**Hand-over note after the customer visit: robot vacuum and mop cleaner**

The customer is a consumer brand that has its products made under contract. It wants a floor robot for family flats with pets: sweep, vacuum and mop in one pass, unattended, also at night in the dark. It expects to sell 300,000 a year.

**What it must do**
- Turn on the spot in a 390 mm gap between chair legs (bristles may touch) and pass under furniture 105 mm high.
- Weigh at most 4 kg dry; people carry it upstairs.
- Run 2.4 hours per charge at an average 30 W, from a 14.4 V battery.
- Travel at 0.25 m/s or more, cross 20 mm door sills and clean carpet with 4 mm pile.
- Give at least 1,300 Pa of suction at the fan.
- Hold 350 ml of dirt and 250 ml of water. Both are emptied or filled without tools.
- Sweep at least 15 mm beyond its own side, for skirtings.
- Map several rooms, notice furniture when it touches it, and stop at stairs.

**What it must fit**
The brand's charging dock exists. It has two sprung contacts 80 mm apart, 45 mm out from its back wall, working 8 to 10 mm above the floor, and supplies 20 V at 1 A. An emptying station may follow, so keep a place for it under the dirt container.

**Surroundings**
Dust, hair, wet floors, knocks all day. Household appliance safety to IEC 60335-2-2; any laser light must be class 1.

**Money and maker**
Works cost should stay under €110, battery included, dock excluded. The contract maker is a plastics moulder with an appliance assembly line. Its moulds can have at most four side movements, and its line does no adjusting or selective fitting by hand.

# The design

## What the flat asks of the robot

The loads are small but constant. With water and dirt the robot weighs about 4 kg, or 39 N. The hard cases are a sill, a jammed brush, a full tank hanging behind the wheels, and the edge of a stair.

A body that turns inside a 390 mm gap must stay inside a 390 mm circle. A square nose only loses room inside that circle, so the body is round: 353 mm across, with two driven wheels near its middle and a caster in front.

## Where dirt, water and battery go

| Choice | Taken | Alternative | Why it loses |
|---|---|---|---|
| Containers | bin behind the roller, tank at the rear | one rear drawer for both | the dirt would hang about 140 mm behind the axle instead of 40, and lift the caster |
| Finding its way | lidar in a turret | camera under a flat top, 13 mm lower | a camera needs light; the robot works at night |
| Mopping | passive plate and pump | two turning pads | two more motors and gear trains, against the €110 |
| Main brush | floating deck | roller fixed in the chassis | on carpet it would lift load off the tyres |

The turret brings the height to 93 mm. The bin lifts out under a lid, and the tank slides out to the rear. Two blanked ports lie under the bin for the later station; the bin would then need matching openings.

About 290 ml of water sits 141 mm behind the axle: 2.8 N × 141 mm = 400 N mm. The 400 g battery, 83 mm ahead, returns 325 N mm. A steel bar of 16 × 16 × 98 mm (195 g), 113 mm ahead, adds 217 N mm. That leaves an estimated 1.3 N on the caster in the worst case, still to be tested. A heavier bar would eat into the 4 kg.

## Wheels that find the floor beyond a sill

The tyres are 71 mm across. Each wheel sits on a swing arm that is also its gear case, and can drop 26 mm. A long tension spring pulls with 3 N + 0.296 N/mm × 35 mm = 13.4 N. With levers of 42 and 59 mm, that is 9.5 N at the tyre. The robot's weight, an estimated 11 N or more per tyre, holds the arms on their stops.

Standing against a square 20 mm edge, the wheels need 39 N × 32 mm = 1.25 N m. Together they give 1.6 N m at peak. Torque is enough; grip on the edge is not proven. Friction alone would need a coefficient of 32/(35.5 − 20) = 2.1, about twice what TPE gives. The tread blocks must therefore hook over the edge; their shape has to be worked out and tested, and may run louder. Bumper strip and bottom cover form a ramp for the nose. They lift it only 10 mm, to the underside, so the caster's roller, 13 mm in radius, must climb the other 10. That takes a push of 12.6/3 = 4.2 times its load: a larger roller or a lower ramp has to be worked out.

With 20 N on a tyre, the inner axle bearing (686) carries 20 × (1 + 10.3/14.5) = 34 N, which is little for its size.

## Five gear trains from seven gear moulds

Bought gearmotors would be simpler, but five of them work against the cost aim. Plain can motors drive moulded spur gears instead. All five trains share the motor pinion and first gear, and four share the second gear. I assume 0.93 efficiency per mesh, 0.80 for three.

| Drive | Ratio | Load and speed | Power needed | Motor |
|---|---|---|---|---|
| Wheel | 64:1 | 0.2 N m, 80 rpm | 2.1 W | 3 W |
| Side brush | 40:1 | 0.04 N m, 150 rpm | 0.8 W | 1 W |
| Roller | 12:1 | 0.06 N m, 1,000 rpm | 7.8 W | 8 W |

The roller motor has almost no margin, on an assumed efficiency: its heat must be measured, and a stronger motor or slower roller chosen if it runs hot. At the wheel's 0.8 N m peak the last mesh carries 0.8/0.0192 = 42 N, about 42/(4.2 × 0.8 × 0.3) = 42 MPa in the pinion's teeth. Normal running gives a quarter of that. Moist PA6 yields at about 45 MPa, so the motor current must be limited nearer the sill's 0.63 N m (33 MPa), and repeated stalls tested.

Hollow dowels round two screws locate the wheel and side-brush covers before the gear pins enter them. Shaft distances come from the moulds, so nothing is adjusted.

## A brush deck that rides on its own roller

The deck hangs on two arms, hinged 55.5 mm ahead of the roller. The roller can sink 2.4 mm and rise 5.1 mm. If the whole robot hangs on it, each 3.5 × 10 mm arm sees 39 N × 29.5 mm / 2 / 58 mm³ = 10 MPa.

A TPE bellows joins the moving deck to the bin. It takes an estimated 1.7 N of the deck's 3 N at full drop, so its softness matters. Guard and roller come out by two latches, for cutting off hair.

Air then passes bin, pleated filter and blower, and leaves at the side.

## Seeing stairs, furniture and the dock

Six infrared sensors look down. The front pair is 28 mm ahead of the caster's contact point. Stopping from 0.30 m/s in that distance takes 0.30²/(2 × 0.028) = 1.6 m/s², before any delay in the electronics.

The bumper moves 4 mm and works two light barriers. A camera between two line lasers looks for low objects. The lidar's roof stands on three posts.

## What each piece is made of

At 300,000 a year nearly every piece earns a mould.

| Pieces | Material | Process and what it asks |
|---|---|---|
| Chassis | PC-ABS | injection moulded; ribs and bosses pull vertically, one slide |
| Bottom cover, frame, bumper, deck, tank, mop plate | ABS | injection moulded; draft, slides for side windows |
| Bin, sensor windows | PC | injection moulded; clear or dark |
| Wheel gear cases | PA6-GF30 | injection moulded along the shafts |
| Gears | acetal against PA6 | injection moulded, teeth in one half |
| Tyres, side brushes | TPE | moulded over wheels and bristles |
| Wheel axles, caster stem | C10C steel | cold headed |
| Springs, guard wires | stainless 304 | coiled, bent |
| Charging pads | brass C260 | stamped, nickel plated |
| Flaps, gaskets | EPDM, foam | die cut |
| Counterweight | S235 steel | sawn, drilled, zinc plated |

The roller core needs the most side movements: four.

Motors, bearings, lidar, blower, pump, battery, filter and sensors are bought.

## Leads and hoses

The main board lies across the front with sockets on its edges. Dock, pump, speaker and lidar plugs each fit only one socket. Motor leads have slack at the arms and deck. Silicone hoses of 3 × 5 mm join tank inlet, pump and a manifold with four outlets over the cloth.

## Building and opening it

Wheel modules, side drives and brush deck are built first. Into the chassis go sensors, contacts, caster and counterweight, then the modules, pump, fan and board. The top is held 70 mm up while its leads are plugged in. Bumper, battery and bottom cover follow, then side brushes and tank.

The battery is reached through eight screws, once the side brushes and the tank are off. Wheel modules and side drives come out upward, so the top must come off first. I accept that slower repair.

## Check against the brief

| Target | Verdict |
|---|---|
| 390 mm gap, 105 mm height | met: the 353 mm body sweeps 360 mm, as the axle lies 3.5 mm off its middle; 93 mm high |
| 4 kg dry | estimated 3.6 kg; to be weighed |
| 2.4 h at 30 W, 14.4 V | met at 30 W: 14.4 × 6.4 / 30 = 3.1 h with a new pack, and 2.5 h when ageing has taken a fifth of it. Cheaper cells of the same size, 5.2 Ah in all, would give 2.5 h when new and leave nothing for ageing. The average is to be tested, as the ratings of blower and drive motors add up to 34 W: at that, a new pack lasts 2.7 h and the aged one 2.2 h, so the blower would have to run slower |
| 0.25 m/s | met: 80 rpm × 223 mm = 0.30 m/s |
| 20 mm sill | missed on a square edge by friction alone; the tread, and the caster or ramp, must change, then the tyres' grip and the caster's climb be tested |
| 4 mm carpet | roller rises 5.1 mm; pull to be tested. The mop plate cannot lift, so a damp cloth drags over the pile: it needs a lift, or the buyer must say whether it may come off for carpets |
| 1,300 Pa at the fan | met at 14.4 V by the blower's 1,500 Pa rating; at the pack's last 12 V it may give 1,500 × (12/14.4)² = 1,040 Pa, unless its driver keeps speed in reserve |
| 350 ml dirt, 250 ml water | met: about 390 and 290 ml; both containers come out by hand |
| 15 mm beyond the side | met: 20 mm |
| Mapping, touch, stairs | sensors fitted; to be tested; touch is missed at the turret |
| Dock | met: contacts match with the bumper out, 9.3 mm above the floor. With the bumper pushed in by its full 4 mm, the dock's pins still stand 5.25 − 4 = 1.25 mm inside the pads' straight rear edge; a hollow edge would lose them after 1.8 mm |
| Later emptying station | place kept: two blanked ports under the bin |
| Dust, hair, wet floors, knocks | felt seals, hair flanges and drain holes drawn; sealing and wear to be tested |
| IEC 60335-2-2, class 1 light | class 1 line lasers chosen; the lidar must be ordered as class 1 too; appliance to be tested |
| Four side movements, no adjusting | met: four at most, in the roller core; the moulds set the shaft distances |
| €110 | not costed: the parts list must be priced before release; served by shared gears, plain motors and the passive mop, but the 6.4 Ah battery costs more than one of 5.2 Ah would |

Other weak spots: the turret has no touch switch of its own, and charging at 0.9 A takes at least 7.1 hours. Furniture 80 to 93 mm above the floor meets only the turret, so a cap that stands out past the posts must yield and work a switch. The roof under it stays fixed, 0.7 mm above the turning lidar, and the opening lid leaves the cap only about 4 mm to grow: whether the switch fits must still be checked.

Open points, not yet in the model that follows:
- turret switch, tyre tread, caster's climb, the wheel motors' lower current limit and mop on carpet: all hold up the release

design.py (build123d, millimetres) builds the pieces and their assembly, and ends with product, the parts list, where each made piece names the folder of its shop programs. Its other words: bodies: what moves as one, the first standing still; joins: how the copies of a body hold; joints: a tree, each at 0 in the pose drawn; stops: copies that meet at the end of a range; couples: gears, screws, belts and cables; followers: pushed along until they touch; rolls: how it runs on the floor; springs: their two ends; cables: drawn only; order: each copy with the way it comes from, and how far; show: about six seconds of the product at work; along: threaded on before the wire is fixed; slings: cloth or cord fast to two bodies; bends: pressed aside as the other moves; limbs: a latch, tab or flap that bends as part of its piece; yearly: how many are made in a year; spec: the ratings, loads, sizes and flows of such a product; drives: what moves each axis. Part 1 of 5:

FILE: design.py
"""The front is -y, the robot's left is +x."""
from functools import cache
from math import acos, atan2, cos, degrees, dist, pi, radians, sin, sqrt, tan

from build123d import *


SIDES = (1, -1)  # left, right
DRAFT, DEEP = 1, 0.55  # degrees; tall walls take the smaller one
WALL, SKIN, RIB = 2, 1.8, 1.3
KNEE, ROOT = 1, 0.5  # inside radii: where two walls meet (half the wall), and at the root of a rib or where a neighbour lies close
SHUT_OFF, TAPER = 4, 3  # degrees, where the mould's halves shut on each other: at steps of the parting, and beside hooks and in windows
GATE_SINK = 0.5  # how far a gate lies below a face that passes close to another piece
TIGHT, PIN_TIGHT = 0.06, 0.025  # of a press fit in plastic, and of a thin steel pin's
PILOT, CLEAR, WIDE_CLEAR, BOSS = 2.2, 3.0, 3.6, 5.8  # for the 2.6 mm tapping screws; the wide hole is for patterns across the whole robot
SMALL_PILOT, SMALL_CLEAR, SMALL_BOSS = 1.85, 2.5, 5  # for the 2.2 mm ones

# Outside
BODY_R, REAR_R, HEIGHT = 176.5, 175, 93
UNDER_Z, COVER_TOP, FLAT_R, COVER_R, COVER_RIM_Z = 10, 12.3, 145, 168, 16
WAIST_Z = 71.3  # where the black flanks end
FRAME_Z, FRAME_TOP, PANEL_Z, TOP_Z, PANEL_R = 75.2, 77.7, 78, 80.4, 162
REAR_Y = 5.5  # where the rear half begins
COVER_SCREWS = [(61.5, -129), (90, -65.5), (142, -52), (124.5, 52)]
COVER_SEAT_Z, COVER_CUP_Z = 13.8, 15.4
DRAINS = [(-109, 52.5), (-109, 63)]
PORT, PORT_SIZE = (69.5, 38), (36.5, 26.5)  # blanked ports for the emptying station
RATING_PLATE, RATING_PLATE_SIZE = (0, 43.5), (51, 38.5)

# Chassis
PLATE_Z, PLATE_TOP = 20, 22.5
FRAME_POSTS, POST_TOP = [(66, -111), (156, 36), (105, 111)], 64
BAY_X, BAY_FRONT, BAY_Y, ROOF_Z = 122, 69.5, 122.3, 67.8  # the tank's bay
BAY_END_R = 167  # from the middle to the planes that end its wall, at the floor
WELL_X, WELL_FRONT, WELL_REAR, WELL_SPLIT = 97.7, 17.5, 69.5, 35  # the bin's well
BATTERY, BATTERY_Y, BATTERY_Z, BATTERY_ROOF = (135, 38, 38), -79.4, 13.3, 51.5
BATTERY_LEAD_X, PACK_SOCKET = -41, (-72.9, BATTERY_Y + 3, 16.7)  # the pack's own socket lies just inside the bottom cover
WEIGHT_BAR, WEIGHT_LENGTH, WEIGHT_SCREW = 16, 98, (21, -110)  # the counterweight to the water: a square bar ahead of the battery

# Side panels
FLANK_MIDDLE, FLANK_HALF = 23.5, 20.5
LOUVRES, LOUVRE_Z, LOUVRE_PITCH, LOUVRE_GAP, LOUVRE_HALF = 8, 33.4, 4.2, 1.8, 56
FLANK_LUG = (160, 42)  # out, along

# Bumper
BUMP, BUMPER_Z, STRIP_Z, STRIP_TOP = 4, 19.9, 17.7, 21.4  # bumper, strip and cover form one ramp for a 20 mm sill
STRIP_R, STRIP_SEAT_Z = (169, 174.3), 19.7
BAND_Z, BAND_TOP, BAND_HALF, BAND_R = 26, 66, 86, 175.4
STRIP_SCREW_R, STRIP_SCREW_ANGLES = 171.9, (10, 37, 63.5, 84)
STRIP_PEG, PEG_D = (68, -143), 4
EYE_Z, CAMERA_WINDOW, LASER_WINDOW, LASER_ANGLE = 46, (21, 22), (18, 28), 14.2
BADGE_HALF, BADGE_R = 11.5, (163.5, 170)
LEVER_PIVOT, LEVER_TIP_R, LEVER_TIP_X, LEVER_Z = (72, -132), 3, 107, (65.5, 69.5)
LEVER_SPRING_X, LEVER_SPRING_Y, FLAG_X = 90, (-130.5, -117), 50
WALL_SENSOR_Y = -58

# Structured light
SEAT_Z, SEAT_TOP, SEAT_SCREW, SEAT_LEAD_Y = 38.5, 53.5, (31, -146), -147.2
LASER, LASER_TOE, DOCK_EYE_X = (46, -147), 20, 20

# Top
LIDAR, TURRET_R, MOAT_R, LIDAR_HEAD_R = (0, -63), 39, 47, 34
TURRET_POST_R, TURRET_POST, TURRET_POST_ANGLES, TURRET_ROOF_Z = 37.1, (4.4, 7), (30, 150, 270), 88.3
LIDAR_Z, LIDAR_SCREW = (66.5, 71), 33
SEAM = 0.8
BUTTON, BUTTON_D = (-67, -86), 22
LID_X, LID_AXIS, LID_OPEN, HINGE_HALF = 107.5, (-75, 75.3), 95, 13
NECK_R, NIB_R, NIB_HALF = (12.7, 16.2), 20.5, 7
PANEL_SCREWS, PANEL_BOSS_Z = [(25, -140), (132, -69)], 72
POWER_SWITCH, POWER_SWITCH_Z = (-60, -20), 72

# Underside sensors and contacts
CLIFFS = [((46, -152.5), 197), ((156.5, -28.5), 81), ((144.5, 74.5), -63.5)]  # place, and the way that the ear points
CLIFF_SIZE, CLIFF_Z, CLIFF_TOP, CLIFF_EAR = (26.6, 7.2), 14.4, 30, 18
PAD, PAD_SIZE, CARRIER_SIZE, PAD_Z = (40, -131), (20.5, 10.5), (27.5, 17.5), 9.3
CARPET, CARPET_D, CARPET_Z = (-40, -116), 13, 13
HALL, MAGNET, BIN_MAGNET, MOP_MAGNET = (8, 10, 3), (8, 3), (79.5, 28), (87, 88)  # tell that bin and mop plate are fitted; x, z and x, y

# Caster
CASTER, CASTER_WELL_R, CASTER_TRAIL, CASTER_R, CASTER_WIDTH = (0, -133.5), 24.5, 9, 13, 20
CASTER_ROOF, CASTER_SOCKET_TOP = 36, 45

# Gears. Levels are measured from the motor's face.
BACKLASH, SHIFT = 0.2, 0.3  # in modules
FIRST, SECOND = (0.5, 11, 44), (0.6, 12, 48)  # module, pinion, wheel
WHEEL_STAGES = [FIRST, SECOND, (0.8, 12, 48)]  # 64 : 1
SIDE_STAGES = [FIRST, SECOND, (0.8, 12, 30)]  # 40 : 1
ROLLER_STAGES = [FIRST, (0.6, 12, 32), (0.6, 32, 36)]  # 12 : 1, through an idler
CASE_FLOOR, CASE_SPLIT, CASE_CEILING, CASE_DEPTH = 1.5, 7.5, 10.8, 12.5
GEAR_LOW, GEAR_STEP, GEAR_HIGH = 2, 5.4, 10.3
WHEEL_CAN, SIDE_CAN, ROLLER_CAN = (32, 19.5), (24.4, 18.5), (27.7, 32.6)  # motors of the 500, 310 and 385 sizes
GEAR_PIN, GEAR_BORE, MOTOR_SCREW_R = 2, 2.15, 8
REGISTER, REGISTER_HIGH, REGISTER_BOSS = 4, 2, 5.8  # hollow dowels round two screws locate each cover on its case
SHAFT_FLAT, FLAT_START = 0.5, 6.3  # on the motors' shafts: from the axis, and the level of its shoulder

# Drive wheels
TRACK, AXLE, TYRE_R, TYRE_WIDTH, RIM_R, TREAD_BLOCKS = 233, (3.5, 35.5), 35.5, 20, 32.6, 18
ARM_X, ARM_END_R = 129, 23.5
ARM_PIVOT, ARM_DROP, WHEEL_MOTOR = (-55.5, 27), 25, (-47.5, 50)
HORN, SPRING_POST_Y, NOSE, NOSE_D = (-57, 69), 32, 9, 6.6
FINGER, FINGER_D = (-60.3, 72.8), 3  # trips the drop switch in the last 4 degrees of the drop
HOUSING_X, HOUSING_Y, HOOD_Y, HOUSING_SCREWS = (102, 147), (-71, 46), -20, [(98.5, -65), (112, 50), (140, 50)]
DROP_SWITCH, SWITCH_HOLES = (120, -38.2), [(-3.25, 5), (3.25, 5)]  # the middle of its face, and its holes

# Side brushes
BRUSH, BRUSH_R, BRUSH_ARM_R, BRUSH_HUB_R, BRUSH_ANGLE = (121, -91), 76, 37, 14.3, -7
DISH_R, DISH_Z = 43.3, 16.6
SIDE_BOX_TOP, CLIP_LEDGE, FELT_SEAL, JOURNAL_END = PLATE_TOP + CASE_DEPTH, 8.5, (15.8, 17.3), 18.2

# Brush deck
DECK_X, DECK_Y, DECK_MIDDLE = 96.4, (-55.8, 15), -5
ROLLER, ROLLER_R, ROLLER_HALF, CORE_R, ROLLER_TWIST, ROLLER_ANGLE = (-29.5, 20.4), 20.4, 80, 8.5, 105, -112
SOLE = [(-53.7, 9.6), (-41, 4), (6.4, 4), (15, 10)]  # the guard's underside
MOUTH_HALF, MOUTH_Y, WIRE_X = 84.7, (-48.5, -14.5), 28.3
LATCH_X, LATCH_Y, LATCH_TRAVEL, FELT_X = (33.7, 70.7), (-4, 9.3), 5.5, (21.5, 78)
GUARD_TAB_X = 60
ROLLER_BOX_X, ROLLER_MOTOR = 83.2, (-1, 46)
DOG_LEVELS, DOG_R, DOG_HALF, DOG_PLAY, DOG_LEAD = (-4.6, -8.1, -10.6), (2.1, 3.9), 19, 4.5, 1  # root, crown and end; core and tip; degrees, but mm for the lead
STRIP_FOOT = (10, 3.2)  # of bristle rows and blades: how far out, and half its width
DECK_HINGE, DECK_ARM_X, RETAINER_SCREW = (-85, 27), (76, 79.5), (82.5, -74)
DECK_DROP, DECK_LIFT = 2.5, 5.2  # degrees: it rides on the floor with its 3 N on the brush, which can sink 2.4 and rise 5
ARM_UNDER, DECK_STOP_Y, DECK_STOP_Z = 2.5, -59, 37.5  # the hinge arms' underside below the pivot, and where they meet their stops
DUCT_HALF, DUCT_Z, DUCT_END, CUFF, CUFF_BARB = 30, (27, 43), -2, 6, (14, -5.2)

# Bin and air
BIN_X, BIN_Y, BIN_Z, BIN_DOOR_Y = 94.8, (20.6, 66.6), (12, 77.4), 64.6
FILTER, FILTER_Z = (110, 38, 12), 44
BIN_FLAP, BIN_FLAP_Z, BIN_FLAP_PEGS = (64, 0.6), (25, 43.5, 48.5), (20, 46)  # width, thickness; tip, root, top
DOOR_LIP, DOOR_SEAL = 4.7, (4, 5)  # the lip's distance from the bin's outside; the foam's width, squeezed by a good quarter, and its depth
HANDLE_AXIS, HANDLE_HALF = (60.6, 74.7), 48
FAN, FAN_R, FAN_Z, FAN_EAR = (-35, 113), 34, (40, 64), 38
PLENUM_TOP, PLENUM_SCREWS, AIR_HALF, AIR_Z = 38, [(-62.5, 74.3), (36, 102)], 44, (27, 61)
EXHAUST_Y, EXHAUST_Z, EXHAUST_SCREW = (79, 101), (42, 62), (-112, 73.4)
SPEAKER, SPEAKER_TURN, SPEAKER_EAR = (122, 84), 33, 22

# Tank and mop
TANK_Z, TANK_SEAM_Z, TANK_TOP, TANK_FRONT, SHELF_FRONT = 9, 15, 67.3, 123.2, 71.5
TANK_WINDOW, TANK_WINDOW_Z = 39, (34, 59)
TANK_LATCH_Y, TANK_LATCH_TRAVEL, TANK_LATCH_SCREW = 163.6, 3, (14, 161.2)
FILLER, WATER_X, WATER_Z = (-98, 133.5), 70, 34
MANIFOLD_Y, MANIFOLD_WIDTH, MANIFOLD_SCREW = 74.5, 8.9, 86
DRIP_X, DRIP_Y, DRIP_D = (21, 63), MANIFOLD_Y - 1.8, 1.1
MOP_X, MOP_FRONT, MOP_R, TONGUE_X, TONGUE_Y = 130.3, 72, 171.5, 92, 58
CLOTH_T, MOP_PLATE_Z, MOP_HOOKS = 4.2, 3.6, [(45, 92), (104, 111)]  # the plate presses the pile 0.6 against the floor; the cloth is drawn free
HEM_HALF, HEM_Y = 88, (56.9, 64.5)
CORD, CORD_D, CORD_WALL, CORD_TOP, CORD_FINGERS = (62.3, 6.7), 2.4, 63.9, 8, (25, 70)  # the hem's cord and its groove
TAPE, MOP_TAPES = (25, 16, 0.6), [((115.5, 91.5), 90), ((88, 127), -35), ((30, 152), -11)]  # along the cloth's rim

# Main board
BOARD_Z, BOARD_T = 58, 1.6
BOARD_X, BOARD_NOSE_X, BOARD_Y, BOARD_STEP_Y = 78, 58, (-141, -52), -103
BOARD_SCREWS = [(17, -126), (56, -96), (62, -65)]
JST = {"VH": (3.96, 3.9, 16.4, 8.5), "PH": (2, 3.9, 7.6, 4.8), "GH": (1.25, 4.5, 4.05, 4.25)}  # side entry: pitch, width beyond the pins, depth, height
POWER_PINS = (14.95, 1.7)  # of the VH sockets: from the edge, and their holes
SOCKETS = {  # series, ways, place on the board's edge, the way it faces. Dock, pump, speaker and lidar each have a plug that fits nowhere else.
    "battery": ("VH", 3, (BATTERY_LEAD_X, BOARD_Y[1]), 90), "power switch": ("VH", 2, (-53.5, BOARD_Y[1]), 90),
    "fan": ("PH", 4, (-66, BOARD_Y[1]), 90), "lidar": ("GH", 5, (-27.6, BOARD_Y[1]), 90), "presence": ("GH", 6, (64.5, BOARD_Y[1]), 90),
    "roller": ("PH", 2, (31, BOARD_Y[1]), 90), "pump": ("GH", 3, (41, BOARD_Y[1]), 90), "speaker": ("GH", 2, (54, BOARD_Y[1]), 90),
    "dock": ("PH", 3, (BOARD_NOSE_X, -120.5), 0), "carpet": ("GH", 4, (-BOARD_NOSE_X, -119.5), 180),
    "camera": ("GH", 6, (0, BOARD_Y[0]), -90), "wall": ("GH", 4, (-33, BOARD_Y[0]), -90),
    **{f"{hand} {name}": (series, ways, (s * x, y), turn if s > 0 else 180 - turn) for s,
       hand in zip(SIDES, ("left", "right")) for name, (series, ways, (x, y), turn) in {
        "wheel": ("PH", 8, (BOARD_X, -70), 0), "flank": ("GH", 6, (BOARD_X, -86), 0), "brush": ("PH", 2, (BOARD_X, -96.5), 0),
        "front": ("GH", 6, (BOARD_NOSE_X, -131.5), 0),
        "receiver": ("GH", 4, (DOCK_EYE_X, BOARD_Y[0]), -90), "barrier": ("GH", 4, (FLAG_X - 4, BOARD_Y[0]), -90)}.items()}}


# ---------------------------------------------------------------- sketches and features

def polar(r, angle, about=(0, 0)):
    return about[0] + r * cos(radians(angle)), about[1] + r * sin(radians(angle))


def bearing_of(a, b):
    """The direction from a to b, in degrees."""
    return degrees(atan2(b[1] - a[1], b[0] - a[0]))


def elbow(a, to_a, b, to_b, hand):
    """The point that lies to_a from a and to_b from b."""
    span = dist(a, b)
    return polar(to_a, bearing_of(a, b) + hand * degrees(acos((to_a ** 2 + span ** 2 - to_b ** 2) / (2 * to_a * span))), a)


def both(*spots):
    """Each place and its twin on the other side."""
    return [(side * x, y) for x, y in spots for side in SIDES]


def rect(x0, x1, y0, y1, r=0):
    with BuildSketch() as sketch:
        with Locations(((x0 + x1) / 2, (y0 + y1) / 2)):
            RectangleRounded(abs(x1 - x0), abs(y1 - y0), r) if r else Rectangle(abs(x1 - x0), abs(y1 - y0))
    return sketch.sketch


def tile(width, length, r=0, at=(0, 0), turn=0):
    return Pos(*at) * Rot(0, 0, turn) * rect(-width / 2, width / 2, -length / 2, length / 2, r)


def disc(d, *spots):
    with BuildSketch() as sketch:
        with Locations(*(spots or [(0, 0)])):
            Circle(d / 2)
    return sketch.sketch


def shape(*corners):
    """A closed outline. A corner (x, y, r) is rounded; a corner in a list, [x, y], is a point on an arc between its neighbours."""
    with BuildSketch() as sketch:
        with BuildLine():
            for before, here, after in zip(corners[-1:] + corners[:-1], corners, corners[1:] + corners[:1]):
                if isinstance(here, list):
                    ThreePointArc(before[:2], tuple(here), after[:2])
                elif not isinstance(after, list):
                    Line(here[:2], after[:2])
        make_face()
        for x, y, r in (c for c in corners if len(c) == 3):
            fillet(sketch.vertices().sort_by_distance((x, y, 0))[0], r)
    return sketch.sketch


def belt(*circles):
    """The outline that a belt would take round circles (x, y, r), listed anticlockwise."""
    normal = [bearing_of(a, b) - degrees(acos((a[2] - b[2]) / dist(a[:2], b[:2]))) for a, b in zip(circles, circles[1:] + circles[:1])]
    corners = []
    for k, circle in enumerate(circles):
        start, wrap = normal[k - 1], (normal[k] - normal[k - 1]) % 360
        corners += [polar(circle[2], start, circle), list(polar(circle[2], start + wrap / 2, circle)), polar(circle[2], start + wrap, circle)]
    return shape(*corners)


def slot(a, b, width):
    return belt((*a, width / 2), (*b, width / 2))


def sector(r0, r1, a0, a1):
    middle = (a0 + a1) / 2
    return shape(polar(r1, a0), list(polar(r1, middle)), polar(r1, a1), polar(r0, a1), list(polar(r0, middle)), polar(r0, a0))


def twins(sketch):
    """The sketch and its mirror image on the other side."""
    return sketch + sketch.mirror(Plane.YZ)


def prism(sketch, start, end, draft=DRAFT, on=Plane.XY):
    """The sketch, carried from start to end along the plane's normal. It narrows on the way by the draft; a negative draft widens it."""
    way, solids = (1 if end > start else -1), []
    for face in sketch.faces():
        solid = extrude(Pos(0, 0, start) * face, abs(end - start), dir=(0, 0, way), mode=Mode.PRIVATE).solid()
        if draft:
            sides = [f for f in solid.faces() if f.geom_type != GeomType.PLANE or abs(f.normal_at().Z) < 0.5]
            solid = solid.draft(sides, Plane((0, 0, start), z_dir=(0, 0, way)), draft)
        solids.append(solid.moved(on.location))
    return solids


def pad(sketch, start, end, draft=DRAFT, on=Plane.XY):
    add(prism(sketch, start, end, draft, on))


def pocket(sketch, start, end, draft=DRAFT, on=Plane.XY):
    add(prism(sketch, start, end, draft, on), mode=Mode.SUBTRACT)


def turned(profile, *spots, on=Plane.XY):
    """The profile (radius, height), revolved about the plane's normal at each place."""
    solid = revolve(Plane.XZ * profile, Axis.Z, mode=Mode.PRIVATE).solid()
    return [solid.moved(on.location * Pos(*spot)) for spot in spots or [(0, 0)]]


def cut(*tools):
    add([solid for tool in tools for solid in tool], mode=Mode.SUBTRACT)


def join(*features):
    add([solid for feature in features for solid in feature])


def keep(tool):
    add(tool, mode=Mode.INTERSECT)


def rounded(solids, r, where):
    """The solids, rounded along the edges whose middle (x, y, z) meets the condition."""
    return [solid.fillet(r, [edge for edge in solid.edges() if where(*edge.position_at(0.5))]) for solid in solids]


def level(*heights):
    """The condition for edges that lie at one of these heights."""
    return lambda x, y, z: any(abs(z - height) < 0.01 for height in heights)


def cupped(sketch, start, end, r=KNEE, draft=DRAFT, on=Plane.XY):
    """A prism that is rounded all round its far end."""
    return [solid.moved(on.location) for solid in rounded(prism(sketch, start, end, draft), r, level(end))]


def corners(piece, where=lambda x, y, z: True, inside=True):
    """The sharp inside (or outside) corners of a piece whose middle (x, y, z) meets the condition."""
    solid, normals = piece.solid(), {}
    for face in solid.faces():
        for edge in face.edges():
            if where(*edge.position_at(0.5)):
                normals.setdefault(edge, []).append(face.normal_at(edge.position_at(0.5)))
    return [edge for edge, n in normals.items() if n[0].get_angle(n[-1]) > 20 and solid.is_inside(edge.position_at(0.5) + 0.03 * (n[0] - n[-1])) == inside]


def other_hand(part):
    with BuildPart() as piece:
        add(part.mirror(Plane.YZ))
    return piece.part


def teeth(module, count, shift):
    """An involute spur gear of 20 degrees, with one tooth on +x."""
    pitch = module * count / 2
    base, root, tip = pitch * cos(radians(20)), pitch - module * (1.25 - shift), pitch + module * (0.95 + shift)
    involute = lambda r: degrees(tan(acos(base / r)) - acos(base / r))
    half = lambda r: degrees((module * (pi / 2 + 2 * shift * tan(radians(20))) - BACKLASH * module / 2) / (2 * pitch)) + involute(pitch) - involute(r)
    foot = max(root, base + 0.01)
    flank = [(foot, half(foot)), ((foot + tip) / 2, half((foot + tip) / 2)), (tip, half(tip))]
    flank = flank if foot == root else [(root, half(foot)), *flank[1:]]
    corners = []
    for k in range(count):
        spots = [polar(r, 360 * k / count - a) for r, a in flank] + [polar(r, 360 * k / count + a) for r, a in flank[::-1]]
        corners += [spots[0], list(spots[1]), spots[2], spots[3], list(spots[4]), spots[5]]
    return shape(*corners)


def in_mesh(shafts, stages, last):
    """The angle of a tooth on each shaft of a train, worked back from the output's, so that all teeth mesh."""
    angles = [last]
    for a, b, (_, pinion, wheel) in list(zip(shafts, shafts[1:], stages))[::-1]:
        line = bearing_of(a, b)
        angles.insert(0, line - (angles[0] - line - 180 - 180 / wheel) * wheel / pinion)
    return angles


def waisted(sketch, start, widest, end, draft=DRAFT, on=Plane.XY):
    """A prism that is drafted both ways from its parting line."""
    return prism(sketch, widest, start, draft, on) + prism(sketch, widest, end, draft, on)


def bore(d, spots, start, end, on=Plane.XY):
    """Holes from core pins: the deep ones taper toward their end."""
    return prism(disc(d, *spots), start, end, DEEP if abs(end - start) > 4.6 else 0, on)


def fit(d, spots, mouth, floor, on=Plane.XY, land=3):
    """A press seat for a diameter d: a straight land, after a tapered lead-in."""
    lead_in = floor + land * (1 if mouth > floor else -1)
    return prism(disc(d - TIGHT, *spots), floor, lead_in, 0, on) + prism(disc(d - TIGHT, *spots), lead_in, mouth, -5, on)


def seat(at, axis=(0, 0, 1), toward=None):
    return Plane(at, x_dir=toward, z_dir=axis).location


UP, DOWN = (0, 0, 1), (0, 0, -1)
ACROSS = Plane.YZ  # sketches in y and z, carried along x
ALONG = Plane((0, 0, 0), x_dir=(1, 0, 0), z_dir=(0, -1, 0))  # sketches in x and z, carried along -y


def endwise(sketch, y0, y1, draft=DRAFT):
    """A sketch in x and z, carried from y0 to y1."""
    return prism(sketch, -y0, -y1, draft, ALONG)


# ---------------------------------------------------------------- gear trains

def centres(stage):
    return stage[0] * (stage[1] + stage[2]) / 2


def train(motor, output, last_angle, stages, hand):
    """The four shafts of a train, from the motor to the output."""
    second = polar(centres(stages[2]), last_angle, output)
    return [motor, elbow(motor, centres(stages[0]), second, centres(stages[1]), hand), second, output]


WHEEL_TRAIN = train(WHEEL_MOTOR, AXLE, 176, WHEEL_STAGES, -1)
SIDE_TRAIN = train((84, -120), BRUSH, 200, SIDE_STAGES, -1)
ROLLER_TRAIN = train(ROLLER_MOTOR, ROLLER, 35, ROLLER_STAGES, -1)
WHEEL_CASE_SCREWS = [polar(ARM_END_R, -85, AXLE), polar(ARM_END_R, 40, AXLE), polar(12.6, 80, WHEEL_MOTOR)]
SIDE_CASE_SCREWS = [polar(17.6, 45, BRUSH), polar(16.3, -118, SIDE_TRAIN[0]), polar(21, 133.5, SIDE_TRAIN[1])]
SIDE_LID_SCREWS = [polar(20.2, angle, SIDE_TRAIN[2]) for angle in (-45, 110)]  # close the module before it is fitted
ROLLER_CASE_SCREWS = [(-50.8, 19), (10, 16.5), (-31, 44.1)]
SPRING_X = ARM_X + CASE_SPLIT - 1.25


def motor_screws(shafts):
    return [polar(MOTOR_SCREW_R, bearing_of(*shafts[:2]) + side * 90, shafts[0]) for side in SIDES]


def registers(spots, face, way, on=Plane.XY):
    """Hollow dowels with a lead-in. They enter before the gears' pins do."""
    land, tip = face + way * (REGISTER_HIGH - 0.4), face + way * REGISTER_HIGH
    return prism(disc(REGISTER, *spots) - disc(2.3, *spots), face, land, 0, on) + prism(disc(REGISTER, *spots) - disc(2.3, *spots), land, tip, 20, on)


def register_seats(spots, face, way, on=Plane.XY):
    return bore(REGISTER + 0.1, spots, face, face + way * (REGISTER_HIGH + 0.2), on)


def pin_seats(spots, mouth, floor, on=Plane.XY):
    """Holes in a cover for the free ends of the gears' pins, with a lead-in."""
    return bore(GEAR_PIN + 0.1, spots, mouth, floor, on) + prism(disc(GEAR_PIN + 0.8, *spots), mouth, mouth + (0.4 if floor > mouth else -0.4), 45, on)


def dogs(core_r, tip_r, half):
    """Four driving dogs with radial flanks."""
    return disc(2 * core_r) + [sector(core_r - 0.5, tip_r, a - half, a + half) for a in range(0, 360, 90)]


def lightened(gear_r, hub_r, face, way):
    """The ring that is cored out of a gear between its hub and its rim."""
    return prism(disc(2 * gear_r) - disc(2 * hub_r), face, face + way * 0.8, 10)


@cache
def make_motor_pinion():
    with BuildPart() as pinion:
        pad(teeth(*FIRST[:2], SHIFT), FLAT_START, GEAR_HIGH - 0.2, 0)
        pocket(disc(GEAR_PIN - TIGHT) - rect(SHAFT_FLAT - TIGHT / 2, 2, -2, 2), 0, CASE_DEPTH, 0)
    return pinion.part


@cache
def make_first_gear():
    with BuildPart() as gear:
        pad(teeth(FIRST[0], FIRST[2], -SHIFT), 6.8, 9.8, 0)
        cut(lightened(8.5, 3, 9.8, -1))
        pad(teeth(*SECOND[:2], SHIFT), GEAR_LOW, 6.8, 0)
        pad(disc(5), 9.8, GEAR_HIGH, 0)
        pocket(disc(GEAR_BORE), 0, CASE_DEPTH, 0)
    return gear.part


@cache
def make_second_gear():
    with BuildPart() as gear:
        pad(teeth(SECOND[0], SECOND[2], -SHIFT), GEAR_LOW + 0.3, GEAR_STEP, 0)
        cut(lightened(11.5, 3, GEAR_LOW + 0.3, 1))
        pad(teeth(*WHEEL_STAGES[2][:2], SHIFT), GEAR_STEP, GEAR_HIGH, 0)
        pad(disc(5), GEAR_LOW, GEAR_LOW + 0.3, 0)
        pocket(disc(GEAR_BORE), 0, CASE_DEPTH, 0)
    return gear.part


@cache
def make_wheel_gear():
    module, _, count = WHEEL_STAGES[2]
    with BuildPart() as gear:
        pad(teeth(module, count, -SHIFT), 5.9, 10.1, 0)
        cut(lightened(15.8, 4.5, 5.9, 1), lightened(15.8, 4.5, 10.1, -1))
        pad(disc(8.3), 5.9, 0.4)  # sleeve up to the inner bearing
        cut(prism(disc(5 - TIGHT), 5.8, 11, 0), prism(disc(6.1), 5.8, 0, -DEEP))
    return gear.part


@cache
def make_side_gear():
    module, _, count = SIDE_STAGES[2]
    with BuildPart() as gear:
        pad(teeth(module, count, -SHIFT), 5.9, GEAR_HIGH - 0.3, 0)
        cut(lightened(9, 5.6, 5.9, 1), lightened(9, 6.6, GEAR_HIGH - 0.3, -1))
        pad(disc(13), GEAR_HIGH - 0.3, CASE_CEILING - 0.1, 0)
        pad(disc(11), CASE_CEILING - 0.1, JOURNAL_END, DEEP)  # journal
        pad(disc(2.6), 5.9, 0.3, DEEP)  # spigot
        pad(disc(3.5) & tile(2.7, 4), 5.9, CASE_FLOOR + 0.3, DEEP)  # its shoulder takes the thrust
        cut(prism(twins(rect(1.35, 3.65, -1.85, 1.85)), JOURNAL_END, CLIP_LEDGE, DEEP), prism(twins(rect(1.4, 4.4, -1.85, 1.85)), 5.9, CLIP_LEDGE))  # ledges for the clip
    return gear.part


@cache
def make_idler_gear():
    module, _, count = ROLLER_STAGES[1]
    with BuildPart() as gear:
        pad(teeth(module, count, -SHIFT), GEAR_LOW + 0.3, GEAR_STEP + 0.6, 0)
        cut(lightened(7, 3, GEAR_LOW + 0.3, 1))
        pad(disc(5), GEAR_LOW, GEAR_LOW + 0.3, 0)
        pocket(disc(GEAR_BORE), 0, CASE_DEPTH, 0)
    return gear.part


@cache
def make_roller_gear():
    """Its dogs reach 5 into the roller, 3 of it on parallel flanks. Their ends are crowned, so that the roller can be swung in."""
    module, _, count = ROLLER_STAGES[2]
    (root, crown, end), tip_r = DOG_LEVELS, DOG_R[1]
    with BuildPart() as gear:
        pad(teeth(module, count, SHIFT), GEAR_LOW + 0.3, GEAR_STEP + 0.4, 0)
        cut(lightened(8.5, 3.2, GEAR_STEP + 0.4, -1))
        pad(disc(9.6), GEAR_LOW + 0.3, 0.7)
        pad(disc(8.03), 0.7, root, 0)  # seat of the 688 bearing
        pad(dogs(DOG_R[0], tip_r + 0.05, DOG_HALF), root, end + DOG_LEAD)  # 6 MPa on the flanks at the 0.3 N m of a jam
        extrude(gear.faces().sort_by(Axis.Z)[0], DOG_LEAD, taper=12)
        cut(turned(shape((tip_r, crown), (tip_r - 0.4, end + 0.4), (tip_r - 0.8, end), (tip_r + 1, end), (tip_r + 1, crown))))
        pad(disc(5), GEAR_STEP + 0.4, GEAR_HIGH, DEEP)
        cut(bore(2.4, [(0, 0)], end, 5))
    return gear.part


# ---------------------------------------------------------------- drive wheels

ARM, PIVOT_TUBE = ACROSS.offset(ARM_X), (-24.7, 13.8)


def arm_outline(inset):
    motor, first, _, axle = WHEEL_TRAIN
    return belt((*motor, 12.6 - inset), (*first, 13.8 - inset)) + belt((*first, 13.6 - inset), (*axle, ARM_END_R - inset))


@cache
def make_left_arm_case():
    nose = (ARM_PIVOT[0] - NOSE, ARM_PIVOT[1])
    y, z = HORN
    with BuildPart() as case:
        pad(arm_outline(0), CASE_SPLIT, 0, on=ARM)
        pad(belt((*ARM_PIVOT, 4.3), (*WHEEL_TRAIN[1], 12), (*WHEEL_MOTOR, 9)) + slot(nose, ARM_PIVOT, NOSE_D), CASE_SPLIT, CASE_SPLIT - 3.6, DEEP, ARM)  # pivot lug and stop nose
        pad(shape((y - 1.5, z - 17), (y + 9, z - 11), (y + 1.5, z - 3.6), (y + 1.5, z + 3), (y - 3.5, z + 3), (y - 3.5, z + 1), (y - 1.5, z + 1))
            + slot((y - 0.5, z + 2.6), FINGER, FINGER_D + 0.2), CASE_SPLIT, CASE_SPLIT - 2.5, 0, ARM)  # spring horn
        pad(disc(FINGER_D, FINGER), CASE_SPLIT - 2.5, -1.5, DEEP, ARM)
        join(waisted(disc(8, ARM_PIVOT), PIVOT_TUBE[0], CASE_SPLIT - 0.5, PIVOT_TUBE[1], DEEP, ARM))
        pad(disc(17, AXLE), 0, -5.9, on=ARM)
        fillet([root for root in corners(case) if root.is_closed and root.length > 20], ROOT)  # round the bearing's boss and the pivot's tube
        pad(disc(4.6, WHEEL_TRAIN[2]), 0, -1.2, on=ARM)  # ends the pin's hole
        cut(cupped(arm_outline(1.5), CASE_SPLIT, CASE_FLOOR, ROOT, on=ARM))
        join(waisted(disc(REGISTER_BOSS, *WHEEL_CASE_SCREWS), 0, CASE_SPLIT - 0.5, CASE_SPLIT, on=ARM), registers(WHEEL_CASE_SCREWS[1:], CASE_SPLIT, 1, ARM))
        pad(disc(4.6, *WHEEL_TRAIN[1:3]), CASE_FLOOR, GEAR_LOW - 0.15, 0, ARM)
        cut(fit(13, [AXLE], CASE_FLOOR, -4.7, ARM), bore(10.5, [AXLE], -4.7, -5.9, ARM),  # 686 bearing, against a lip on the wheel's side
            bore(8.1, [WHEEL_MOTOR], 0, CASE_FLOOR, ARM), bore(2.8, motor_screws(WHEEL_TRAIN), 0, CASE_FLOOR, ARM),
            bore(GEAR_PIN - PIN_TIGHT, WHEEL_TRAIN[1:3], 0, GEAR_LOW, ARM), bore(SMALL_PILOT, WHEEL_CASE_SCREWS, CASE_SPLIT, 1.5, ARM),
            waisted(disc(4.2, ARM_PIVOT), PIVOT_TUBE[0], -6, PIVOT_TUBE[1], -DEEP, ARM))
    return case.part


@cache
def make_left_arm_cover():
    with BuildPart() as cover:
        pad(arm_outline(0), CASE_SPLIT, CASE_DEPTH, 3, ARM)
        pad(disc(11, AXLE) + disc(5.5, *WHEEL_TRAIN[1:3]), CASE_DEPTH, CASE_DEPTH + 2.5, 8, ARM)
        pocket(arm_outline(1.5), CASE_SPLIT, CASE_CEILING, on=ARM)
        pad(disc(REGISTER_BOSS, *WHEEL_CASE_SCREWS), CASE_SPLIT, CASE_CEILING + 0.1, 0.6, ARM)
        pad(disc(REGISTER_BOSS - 0.2, *WHEEL_CASE_SCREWS), CASE_CEILING + 0.1, CASE_DEPTH, on=ARM)
        pad(disc(4.6, *WHEEL_TRAIN[1:3]), CASE_CEILING, GEAR_HIGH + 0.15, 0, ARM)
        cut(fit(7, [AXLE], CASE_CEILING, CASE_CEILING + 3, ARM, 2.5), bore(5.2, [AXLE], CASE_CEILING + 3, CASE_CEILING + 3.25, ARM),  # 683 bearing
            pin_seats(WHEEL_TRAIN[1:3], GEAR_HIGH + 0.15, CASE_DEPTH + 0.5, ARM), bore(SMALL_CLEAR, WHEEL_CASE_SCREWS, CASE_SPLIT, CASE_DEPTH, ARM),
            register_seats(WHEEL_CASE_SCREWS[1:], CASE_SPLIT, 1, ARM))
    return cover.part


make_right_arm_case = cache(lambda: other_hand(make_left_arm_case()))
make_right_arm_cover = cache(lambda: other_hand(make_left_arm_cover()))
K5 = 0.005  # the bearing seats' oversize
AXLE_STEPS = [(5, -18.5), (6, -4.7), (5, 5.8), (3, CASE_CEILING), (0, CASE_CEILING + 2.8)]  # diameter, and the level at which it starts


@cache
def make_axle():
    with BuildPart() as axle:
        for (d, start), (_, end) in zip(AXLE_STEPS, AXLE_STEPS[1:]):
            pad(disc(d + (K5 if d != AXLE_STEPS[0][0] else 0)), start, end, 0)
        chamfer([axle.edges().filter_by(GeomType.CIRCLE).sort_by(Axis.Z)[k] for k in (0, -1)], 0.3)
    return axle.part


def rim_profile():
    """Crowned, which keys the tyre."""
    return [(RIM_R - 0.3, -TYRE_WIDTH / 2), (RIM_R, 0), (RIM_R - 0.3, TYRE_WIDTH / 2)]


@cache
def make_wheel():
    half, hub_end = TYRE_WIDTH / 2, ARM_X + AXLE_STEPS[1][1] - TRACK / 2
    with BuildPart() as wheel:
        join(turned(shape((0, -half), (1.3, -half), (1.6, -7.6), (4.3, -7.4), (4.5, -1, KNEE), (RIM_R - 2.1, -1, KNEE),
                          (RIM_R - 1.9, -half), *rim_profile(), (RIM_R - 1.9, half), (RIM_R - 2.1, 1, KNEE),
                          (11, 1, ROOT), (10.8, half), (9.6, half), (9.4, 1, ROOT), (4.2, 1, KNEE), (4, hub_end), (0, hub_end))))  # the ring at radius 10 is the dust labyrinth
        join(*[prism(Rot(0, 0, 60 * k) * rect(4, RIM_R - 1.5, -0.7, 0.7), -1, -6.5) for k in range(6)])
        pocket(disc(AXLE_STEPS[0][0]), hub_end, hub_end + AXLE_STEPS[0][1] - AXLE_STEPS[1][1], 0)  # moulded onto the axle's knurl
    return wheel.part


@cache
def make_tyre():
    half, floor_r, groove = TYRE_WIDTH / 2, TYRE_R - 1.2, 1.3
    with BuildPart() as tyre:
        join(turned(shape(*rim_profile(), (floor_r, half), (TYRE_R, half - 1.2), (TYRE_R, 4.3), (floor_r, 4), (floor_r, 3.1), (TYRE_R, 2.8), (TYRE_R, -2.8),
                          (floor_r, -3.1), (floor_r, -4), (TYRE_R, -4.3), (TYRE_R, 1.2 - half), (floor_r, -half))))
        straight = twins(rect(3.5, half + 1, -groove / 2, groove / 2))
        chevron = shape((-3.5, 1), (0, 0), (3.5, 1), (3.5, 1 - groove), (0, -groove), (-3.5, 1 - groove))
        for sketch, offset_by in ((straight, 0), (chevron, 0.5)):
            facing = [Plane((0, 0, 0), x_dir=UP, z_dir=(*polar(1, 360 * (k + offset_by) / TREAD_BLOCKS), 0)) for k in range(TREAD_BLOCKS)]
            cut(*[prism(sketch, floor_r + 0.1, TYRE_R + 1, 0, on) for on in facing])
    return tyre.part


ARM_ROOF = AXLE[1] + ARM_END_R  # the arm's upper stop
NOSE_STOP = ARM_PIVOT[1] + NOSE * sin(radians(ARM_DROP)) + NOSE_D / 2  # its lower one
MOTOR_FRONT, MOTOR_TOP = WHEEL_MOTOR[0] - WHEEL_CAN[0] / 2 - 2.8, WHEEL_MOTOR[1] + WHEEL_CAN[0] / 2 + 2.6  # of the housing


def wheel_hood(i):
    """The steps of the wheel housing, over the nose, the gear case, the tyre and the motor: outside (0) or inside (WALL)."""
    (x0, x1), (y0, y1), tyre_top = HOUSING_X, HOUSING_Y, AXLE[1] + TYRE_R + 3.5
    step = lambda right, front, rear, top: prism(rect(x0 + i, right - i, front + i, rear - i, 4 - i), PLATE_TOP, top - i, DEEP)[0]
    sloped = prism(shape((y0 - 5, 0), (y1 + 5, 0), (y1 + 5, 48 - i * 1.4), (24.5, tyre_top - i), (-49.4, tyre_top - i), (y0 - 5, 47.7 - i * 1.4)),
                   x0 - 5, x1 + 5, 0, ACROSS)[0]
    return [step(x1, y0, y1, NOSE_STOP + WALL), step(x1, HOOD_Y - 10, y1, ARM_ROOF + WALL), step(ARM_X + 1, HOOD_Y - 5, y1, tyre_top) & sloped,
            step(ARM_X + 3.2, MOTOR_FRONT, HOOD_Y, MOTOR_TOP) & sloped,
            prism(rect(ARM_X - 8 + i, x1 - i, ARM_PIVOT[0] - 9.2 + i, HOOD_Y - i, 4 - i), PLATE_TOP, MOTOR_TOP - i, DEEP)[0]]


def housing_ways():
    """For the horn with its spring and finger, and for the motor's lead."""
    horn = rect(SPRING_X - 4, SPRING_X + 4, FINGER[0] - 2.2, HOOD_Y + 1) + rect(ARM_X - 2.2, SPRING_X, FINGER[0] - 2.2, FINGER[0] + 2.2)
    return [*prism(horn, ARM_ROOF + WALL, 75, -TAPER), *prism(rect(HOUSING_X[0] - 1, HOUSING_X[0] + 6, ARM_PIVOT[0] - 4, ARM_PIVOT[0] + 19), 49, 75, -TAPER)]


@cache
def make_left_wheel_housing():
    (x0, x1), (_, y1), (y, _) = HOUSING_X, HOUSING_Y, ARM_PIVOT
    with BuildPart() as housing:
        add(wheel_hood(0))
        fillet(corners(housing, lambda x, y, z: z > ARM_ROOF and y > 0), KNEE)
        for step in wheel_hood(WALL):
            cut([step.solid().fillet(KNEE, corners(step, lambda x, y, z: z > PLATE_TOP + 1, inside=False))])
        pad(rect(ARM_X + PIVOT_TUBE[1] - 0.2, x1 - 0.5, y - 4, y + 4), HORN[1] - 2, PLATE_TOP, DEEP)  # bears the pivot
        join(*[prism(slot(spot, (max(spot[0], x0 - 2.5), min(spot[1], y1 + 2.5)), 8), PLATE_TOP, PLATE_TOP + WALL, 0) for spot in HOUSING_SCREWS])
        pad(rect(SPRING_X - 1.5, SPRING_X + 1.5, SPRING_POST_Y - 1.5, SPRING_POST_Y + 2.7), ARM_ROOF + WALL, FRAME_Z - 0.3, DEEP)  # spring post; the upper frame keeps the hook on it
        pad(rect(SPRING_X - 1.2, SPRING_X + 1.2, SPRING_POST_Y - 9, SPRING_POST_Y + 8), ARM_ROOF + WALL, HORN[1] - 4.2)
        pad(Pos(*DROP_SWITCH) * disc(2 + TIGHT, *SWITCH_HOLES), MOTOR_TOP, MOTOR_TOP + 3, 0)  # pegs of the drop switch, which the upper frame traps
        cut(prism(disc(4 - TIGHT, ARM_PIVOT), x0 - 1, x1 + 1, 0, ACROSS), bore(CLEAR, HOUSING_SCREWS, PLATE_TOP, PLATE_TOP + WALL), housing_ways())
    return housing.part


make_right_wheel_housing = cache(lambda: other_hand(make_left_wheel_housing()))

# ---------------------------------------------------------------- side brushes

def side_outline(inset):
    motor, first, second, output = SIDE_TRAIN
    return belt((*motor, 13.2 - inset), (*second, 17.2 - inset)) + belt((*second, 17 - inset), (*output, 14.8 - inset)) + disc(2 * (14 - inset), first)


def side_ears():
    return [slot(spot, polar(3, bearing_of(spot, shaft), spot), 5.6) for spot, shaft in zip(SIDE_CASE_SCREWS, (BRUSH, *SIDE_TRAIN[:2]))]


SIDE_LID_SEAT = CASE_SPLIT - 3.6  # the level of the closing screws' heads


@cache
def make_left_side_case():
    z = lambda level: SIDE_BOX_TOP - level
    with BuildPart() as case:
        pad(side_outline(0), z(CASE_SPLIT), z(0))
        join(*[prism(ear, z(CASE_SPLIT), z(CASE_SPLIT - WALL), 0) for ear in side_ears()])
        pad(disc(REGISTER_BOSS + 0.4, *SIDE_LID_SCREWS), z(CASE_SPLIT), z(SIDE_LID_SEAT))
        pad(disc(5.6, BRUSH, *SIDE_TRAIN[1:3]) - disc(SIDE_CAN[0] + 0.2, SIDE_TRAIN[0]), z(0), z(-1.8))  # end the holes of gear and pins
        pocket(side_outline(1.5), z(CASE_SPLIT), z(CASE_FLOOR))
        pad(disc(4.6, *SIDE_TRAIN[1:3]), z(CASE_FLOOR), z(GEAR_LOW - 0.15), 0)
        cut(bore(8.1, SIDE_TRAIN[:1], z(0), z(CASE_FLOOR)), bore(2.8, motor_screws(SIDE_TRAIN), z(0), z(CASE_FLOOR)),
            bore(GEAR_PIN - PIN_TIGHT, SIDE_TRAIN[1:3], z(0), z(GEAR_LOW)), bore(2.7, [BRUSH], z(-0.5), z(CASE_FLOOR)),
            bore(SMALL_CLEAR, SIDE_CASE_SCREWS, z(CASE_SPLIT), z(CASE_SPLIT - WALL)),
            bore(SMALL_CLEAR, SIDE_LID_SCREWS, z(CASE_SPLIT), z(SIDE_LID_SEAT)), register_seats(SIDE_LID_SCREWS, z(CASE_SPLIT), 1))
    return case.part


@cache
def make_left_side_cover():
    z = lambda level: SIDE_BOX_TOP - level
    with BuildPart() as cover:
        pad(side_outline(0), z(CASE_SPLIT), z(CASE_DEPTH))
        join(*[prism(ear, z(CASE_SPLIT), z(CASE_SPLIT + WALL), 0) for ear in side_ears()])
        join(prism(disc(REGISTER_BOSS + 0.4, *SIDE_LID_SCREWS), z(CASE_SPLIT), z(CASE_DEPTH - 0.2)), registers(SIDE_LID_SCREWS, z(CASE_SPLIT), 1))
        pad(disc(16.6, BRUSH), z(CASE_DEPTH), z(FELT_SEAL[1]))  # plain bush
        pocket(side_outline(1.5), z(CASE_SPLIT), z(CASE_CEILING))
        pad(disc(4.6, *SIDE_TRAIN[1:3]), z(CASE_CEILING), z(GEAR_HIGH + 0.15), 0)
        cut(prism(disc(11.25, BRUSH), z(CASE_CEILING), z(FELT_SEAL[0]), DEEP), bore(14, [BRUSH], *map(z, FELT_SEAL)),  # room for the felt seal
            pin_seats(SIDE_TRAIN[1:3], z(GEAR_HIGH + 0.15), z(CASE_DEPTH)), bore(SMALL_CLEAR, SIDE_CASE_SCREWS, z(CASE_SPLIT), z(CASE_SPLIT + WALL)),
            bore(SMALL_PILOT, SIDE_LID_SCREWS, z(CASE_SPLIT), z(CASE_DEPTH)))
    return cover.part


make_right_side_case = cache(lambda: other_hand(make_left_side_case()))
make_right_side_cover = cache(lambda: other_hand(make_left_side_cover()))
BRUSH_Z = (7.2, 16.7)  # the hub's crown and rim
TUFT_LINE = [(29, 7), (BRUSH_ARM_R, 6.2), (58, 0.45), (BRUSH_R + 1, 0.45)]  # the bristles bend onto the floor


@cache
def make_brush_tuft():
    """Along +x, as it lies in an arm."""
    thick, bunches, fan = (1.6, 1.6, 0.7, 0.7), 9, 7
    with BuildPart() as tuft:
        join(endwise(shape(*[(r, z - t / 2) for (r, z), t in zip(TUFT_LINE, thick)], *[(r, z + t / 2) for (r, z), t in zip(TUFT_LINE[::-1], thick[::-1])]),
                     -8, 8, 0))
        step, tips = 2 * fan / bunches, []
        for k in range(bunches):
            y = -fan + k * step
            tips += [(BRUSH_R - 0.3 - abs(k - 4) * 0.1, y + 0.2), (BRUSH_R - 0.3 - abs(k - 4) * 0.1, y + step - 0.2),
                     (48 + 5 * (k % 2), (y + step) * (0.39 + 0.11 * (k % 2)))]
        keep(prism(shape((TUFT_LINE[0][0], -1.1), (BRUSH_ARM_R, -1.1), *tips[:-1], (BRUSH_ARM_R, 1.1), (TUFT_LINE[0][0], 1.1)), 0, 10, 0))
    return tuft.part


@cache
def make_brush_clip():
    crown, rim = BRUSH_Z
    ledge = SIDE_BOX_TOP - CLIP_LEDGE
    leg = [(3.5, ledge - 0.1), (4.1, ledge + 0.5), (4.1, ledge + 0.7), (3.2, ledge + 2.2), (2.1, ledge + 2.2), (2.1, rim + 0.1)]
    with BuildPart() as clip:
        join(turned(shape((0, crown - 0.3), (4.2, crown - 0.2), (5, crown + 0.2), (5, crown + 1.8), (0, crown + 1.8))))
        join(endwise(shape((3.5, crown + 1), *leg, *[(-x, z) for x, z in leg[::-1]], (-3.5, crown + 1)), -1.7, 1.7, 0))  # barbed legs, whose ramps let go at 5 to 10 N
    return clip.part


BRUSH_ARMS = (0, 120, 240)


@cache
def make_side_brush():
    crown, rim = BRUSH_Z
    arm = shape((6, crown + 0.2), (20, 6.4), (BRUSH_ARM_R, 4.5), (BRUSH_ARM_R, 7.9), (23, 9.8), (BRUSH_HUB_R, 15.2), (12, 13), (6, 9.5))
    with BuildPart() as brush:
        join(turned(shape((0, crown + 0.3), (5.2, crown + 0.3), [11, 9.9], (BRUSH_HUB_R, 15), (BRUSH_HUB_R, rim),
                          (12.2, rim), [10, 12.2], (5.6, 10.2), (5.4, rim), (0, rim))))
        one = endwise(arm, -2.2, 2.2, 0)[0]
        join([one.rotate(Axis.Z, angle) for angle in BRUSH_ARMS])
        cut([make_brush_tuft().solid().rotate(Axis.Z, angle) for angle in BRUSH_ARMS])
        cut(prism(tile(7 - TIGHT, 3.4 - TIGHT), crown, rim, 0), bore(10 - TIGHT, [(0, 0)], crown - 1, crown + 1.8))
    return brush.part


# ---------------------------------------------------------------- caster

def roller_slot():
    return prism(rect(-CASTER_WIDTH / 2 - 0.6, CASTER_WIDTH / 2 + 0.6, CASTER_TRAIL - CASTER_R - 0.9, 30, 1), 9, 2 * CASTER_R + 1)


@cache
def make_caster_fork():
    """About its swivel axis."""
    half, y, top = CASTER_WIDTH / 2 + 0.6, CASTER_TRAIL, 2 * CASTER_R + 1
    cheeks = twins(shape((half, -4.5), (17.6, -1.5, 4), (17.6, 10, 8), (half + 3, 17, 1.5), (half, 17)))
    outside = [(0, 11.5), [14, 13.2], (21.5, 18), (22.6, 22)]
    with BuildPart() as fork:
        join(turned(shape(*outside, (22.6, 24), (0, 24))), prism(cheeks, 19, 10.2, 3))
        cut(turned(shape((0, 13.3), [13.4, 14.9], (20, 19), (20.8, 22.3), (20.9, 24), (0, 24))))
        join([prism(rect(-half - SKIN, half + SKIN, y - CASTER_R - 2.7, 18.5, 1.5), 12, top + SKIN)[0]
              & turned(shape(*outside, (22.6, 24), (22.3, 40), (0, 40)))[0]])
        pad(disc(8.4), top + SKIN, CASTER_ROOF - 1.1)
        cut(roller_slot(), prism(twins(rect(half + SKIN + 0.2, 15.7, 0.5, 5.5)), 19, 12.2),
            prism(twins(rect(half + 2.4, 25, y - 1.8, y + 1.8)), 9, CASTER_R + 1.7, 2),
            prism(disc(3 - TIGHT, (y, CASTER_R)), -half - 3, half + 3, 0, ACROSS), fit(4, [(0, 0)], CASTER_ROOF - 1.1, top + SKIN - 0.2, land=5.3))
    return fork.part


@cache
def make_caster_roller():
    half = CASTER_WIDTH / 2
    side = lambda s: [(CASTER_R - 3.8, s * half), (CASTER_R - 3.95, s), (3.3, s), (3.1, s * (half + 0.3)), (1.68, s * (half + 0.3))]
    with BuildPart() as roller:
        join(turned(shape((CASTER_R - 2, -half), [CASTER_R, 0], (CASTER_R - 2, half), *side(1), (1.58, 0), *side(-1)[::-1])))
    return roller.part


STEM_PROFILE = [(0, 29.2), (1.7, 29.2), (2, 29.5), (2, CASTER_ROOF - 1.1), (3.8, CASTER_ROOF - 1.1), (3.8, CASTER_ROOF),
                (2.45, CASTER_ROOF), (2.45, 47.2), (2.15, 47.5), (0, 47.5)]
STEM_GROOVE = (4, CASTER_SOCKET_TOP + 0.15, CASTER_SOCKET_TOP + 0.9)  # for a DIN 6799 clip


@cache
def make_caster_stem():
    with BuildPart() as stem:
        join(turned(shape(*STEM_PROFILE)))
        pocket(disc(6) - disc(STEM_GROOVE[0]), *STEM_GROOVE[1:], 0)
    return stem.part


# ---------------------------------------------------------------- brush deck

ROLLER_BOX = ACROSS.offset(ROLLER_BOX_X)
DECK_PARTING, DECK_ROOF, LATCH_ROOF = 13, 19, 9.2
CAP_X, CAP_HALF = (-94.2, -89.6), 6.5  # the roller's bearing cap
KEEPER_Z = (12.4, 14.4, 17)


def lifted(line, by):
    return [(y, z + by) for y, z in line]


def about_deck(sketch):
    """The sketch and its twin, about the middle of the suction mouth."""
    return Pos(DECK_MIDDLE, 0) * twins(sketch)


def swung(point, angle):
    """Where a point (y, z) of the deck goes as it lifts."""
    return polar(dist(DECK_HINGE, point), bearing_of(DECK_HINGE, point) + angle, DECK_HINGE)


def cuff_barbs(grow):
    """The plan of the bellows' barbs, and of their windows in the duct."""
    return about_deck(tile(12 + 2 * grow, 1.5 + 2 * grow, 0, CUFF_BARB))


def duct_section(grow, r=3):
    return rect(DECK_MIDDLE - DUCT_HALF - grow, DECK_MIDDLE + DUCT_HALF + grow, DUCT_Z[0] - grow, DUCT_Z[1] + grow, r + grow)


def deck_slots():
    """What the deck's three slides form: from the rear, from the front and from the gear box's side."""
    keepers = about_deck(rect(LATCH_X[1] - 1, LATCH_X[1] + 4.2, *KEEPER_Z[1:]))
    return ([*endwise(duct_section(0.35), DUCT_END + 35, ROLLER[0], DEEP), *endwise(keepers, -4.5, DECK_Y[1] + 25, -DEEP)],
            endwise(about_deck(rect(GUARD_TAB_X - 5.2, GUARD_TAB_X + 5.2, 11.6, 13.6)), DECK_Y[0] - 60, DECK_Y[0] + 2.5, 0),
            [prism(disc(PILOT, spot), ROLLER_BOX_X, ROLLER_BOX_X - deep, 0, ACROSS)[0] for spot, deep in zip(ROLLER_CASE_SCREWS, (8, 8, 7))])  # two run through
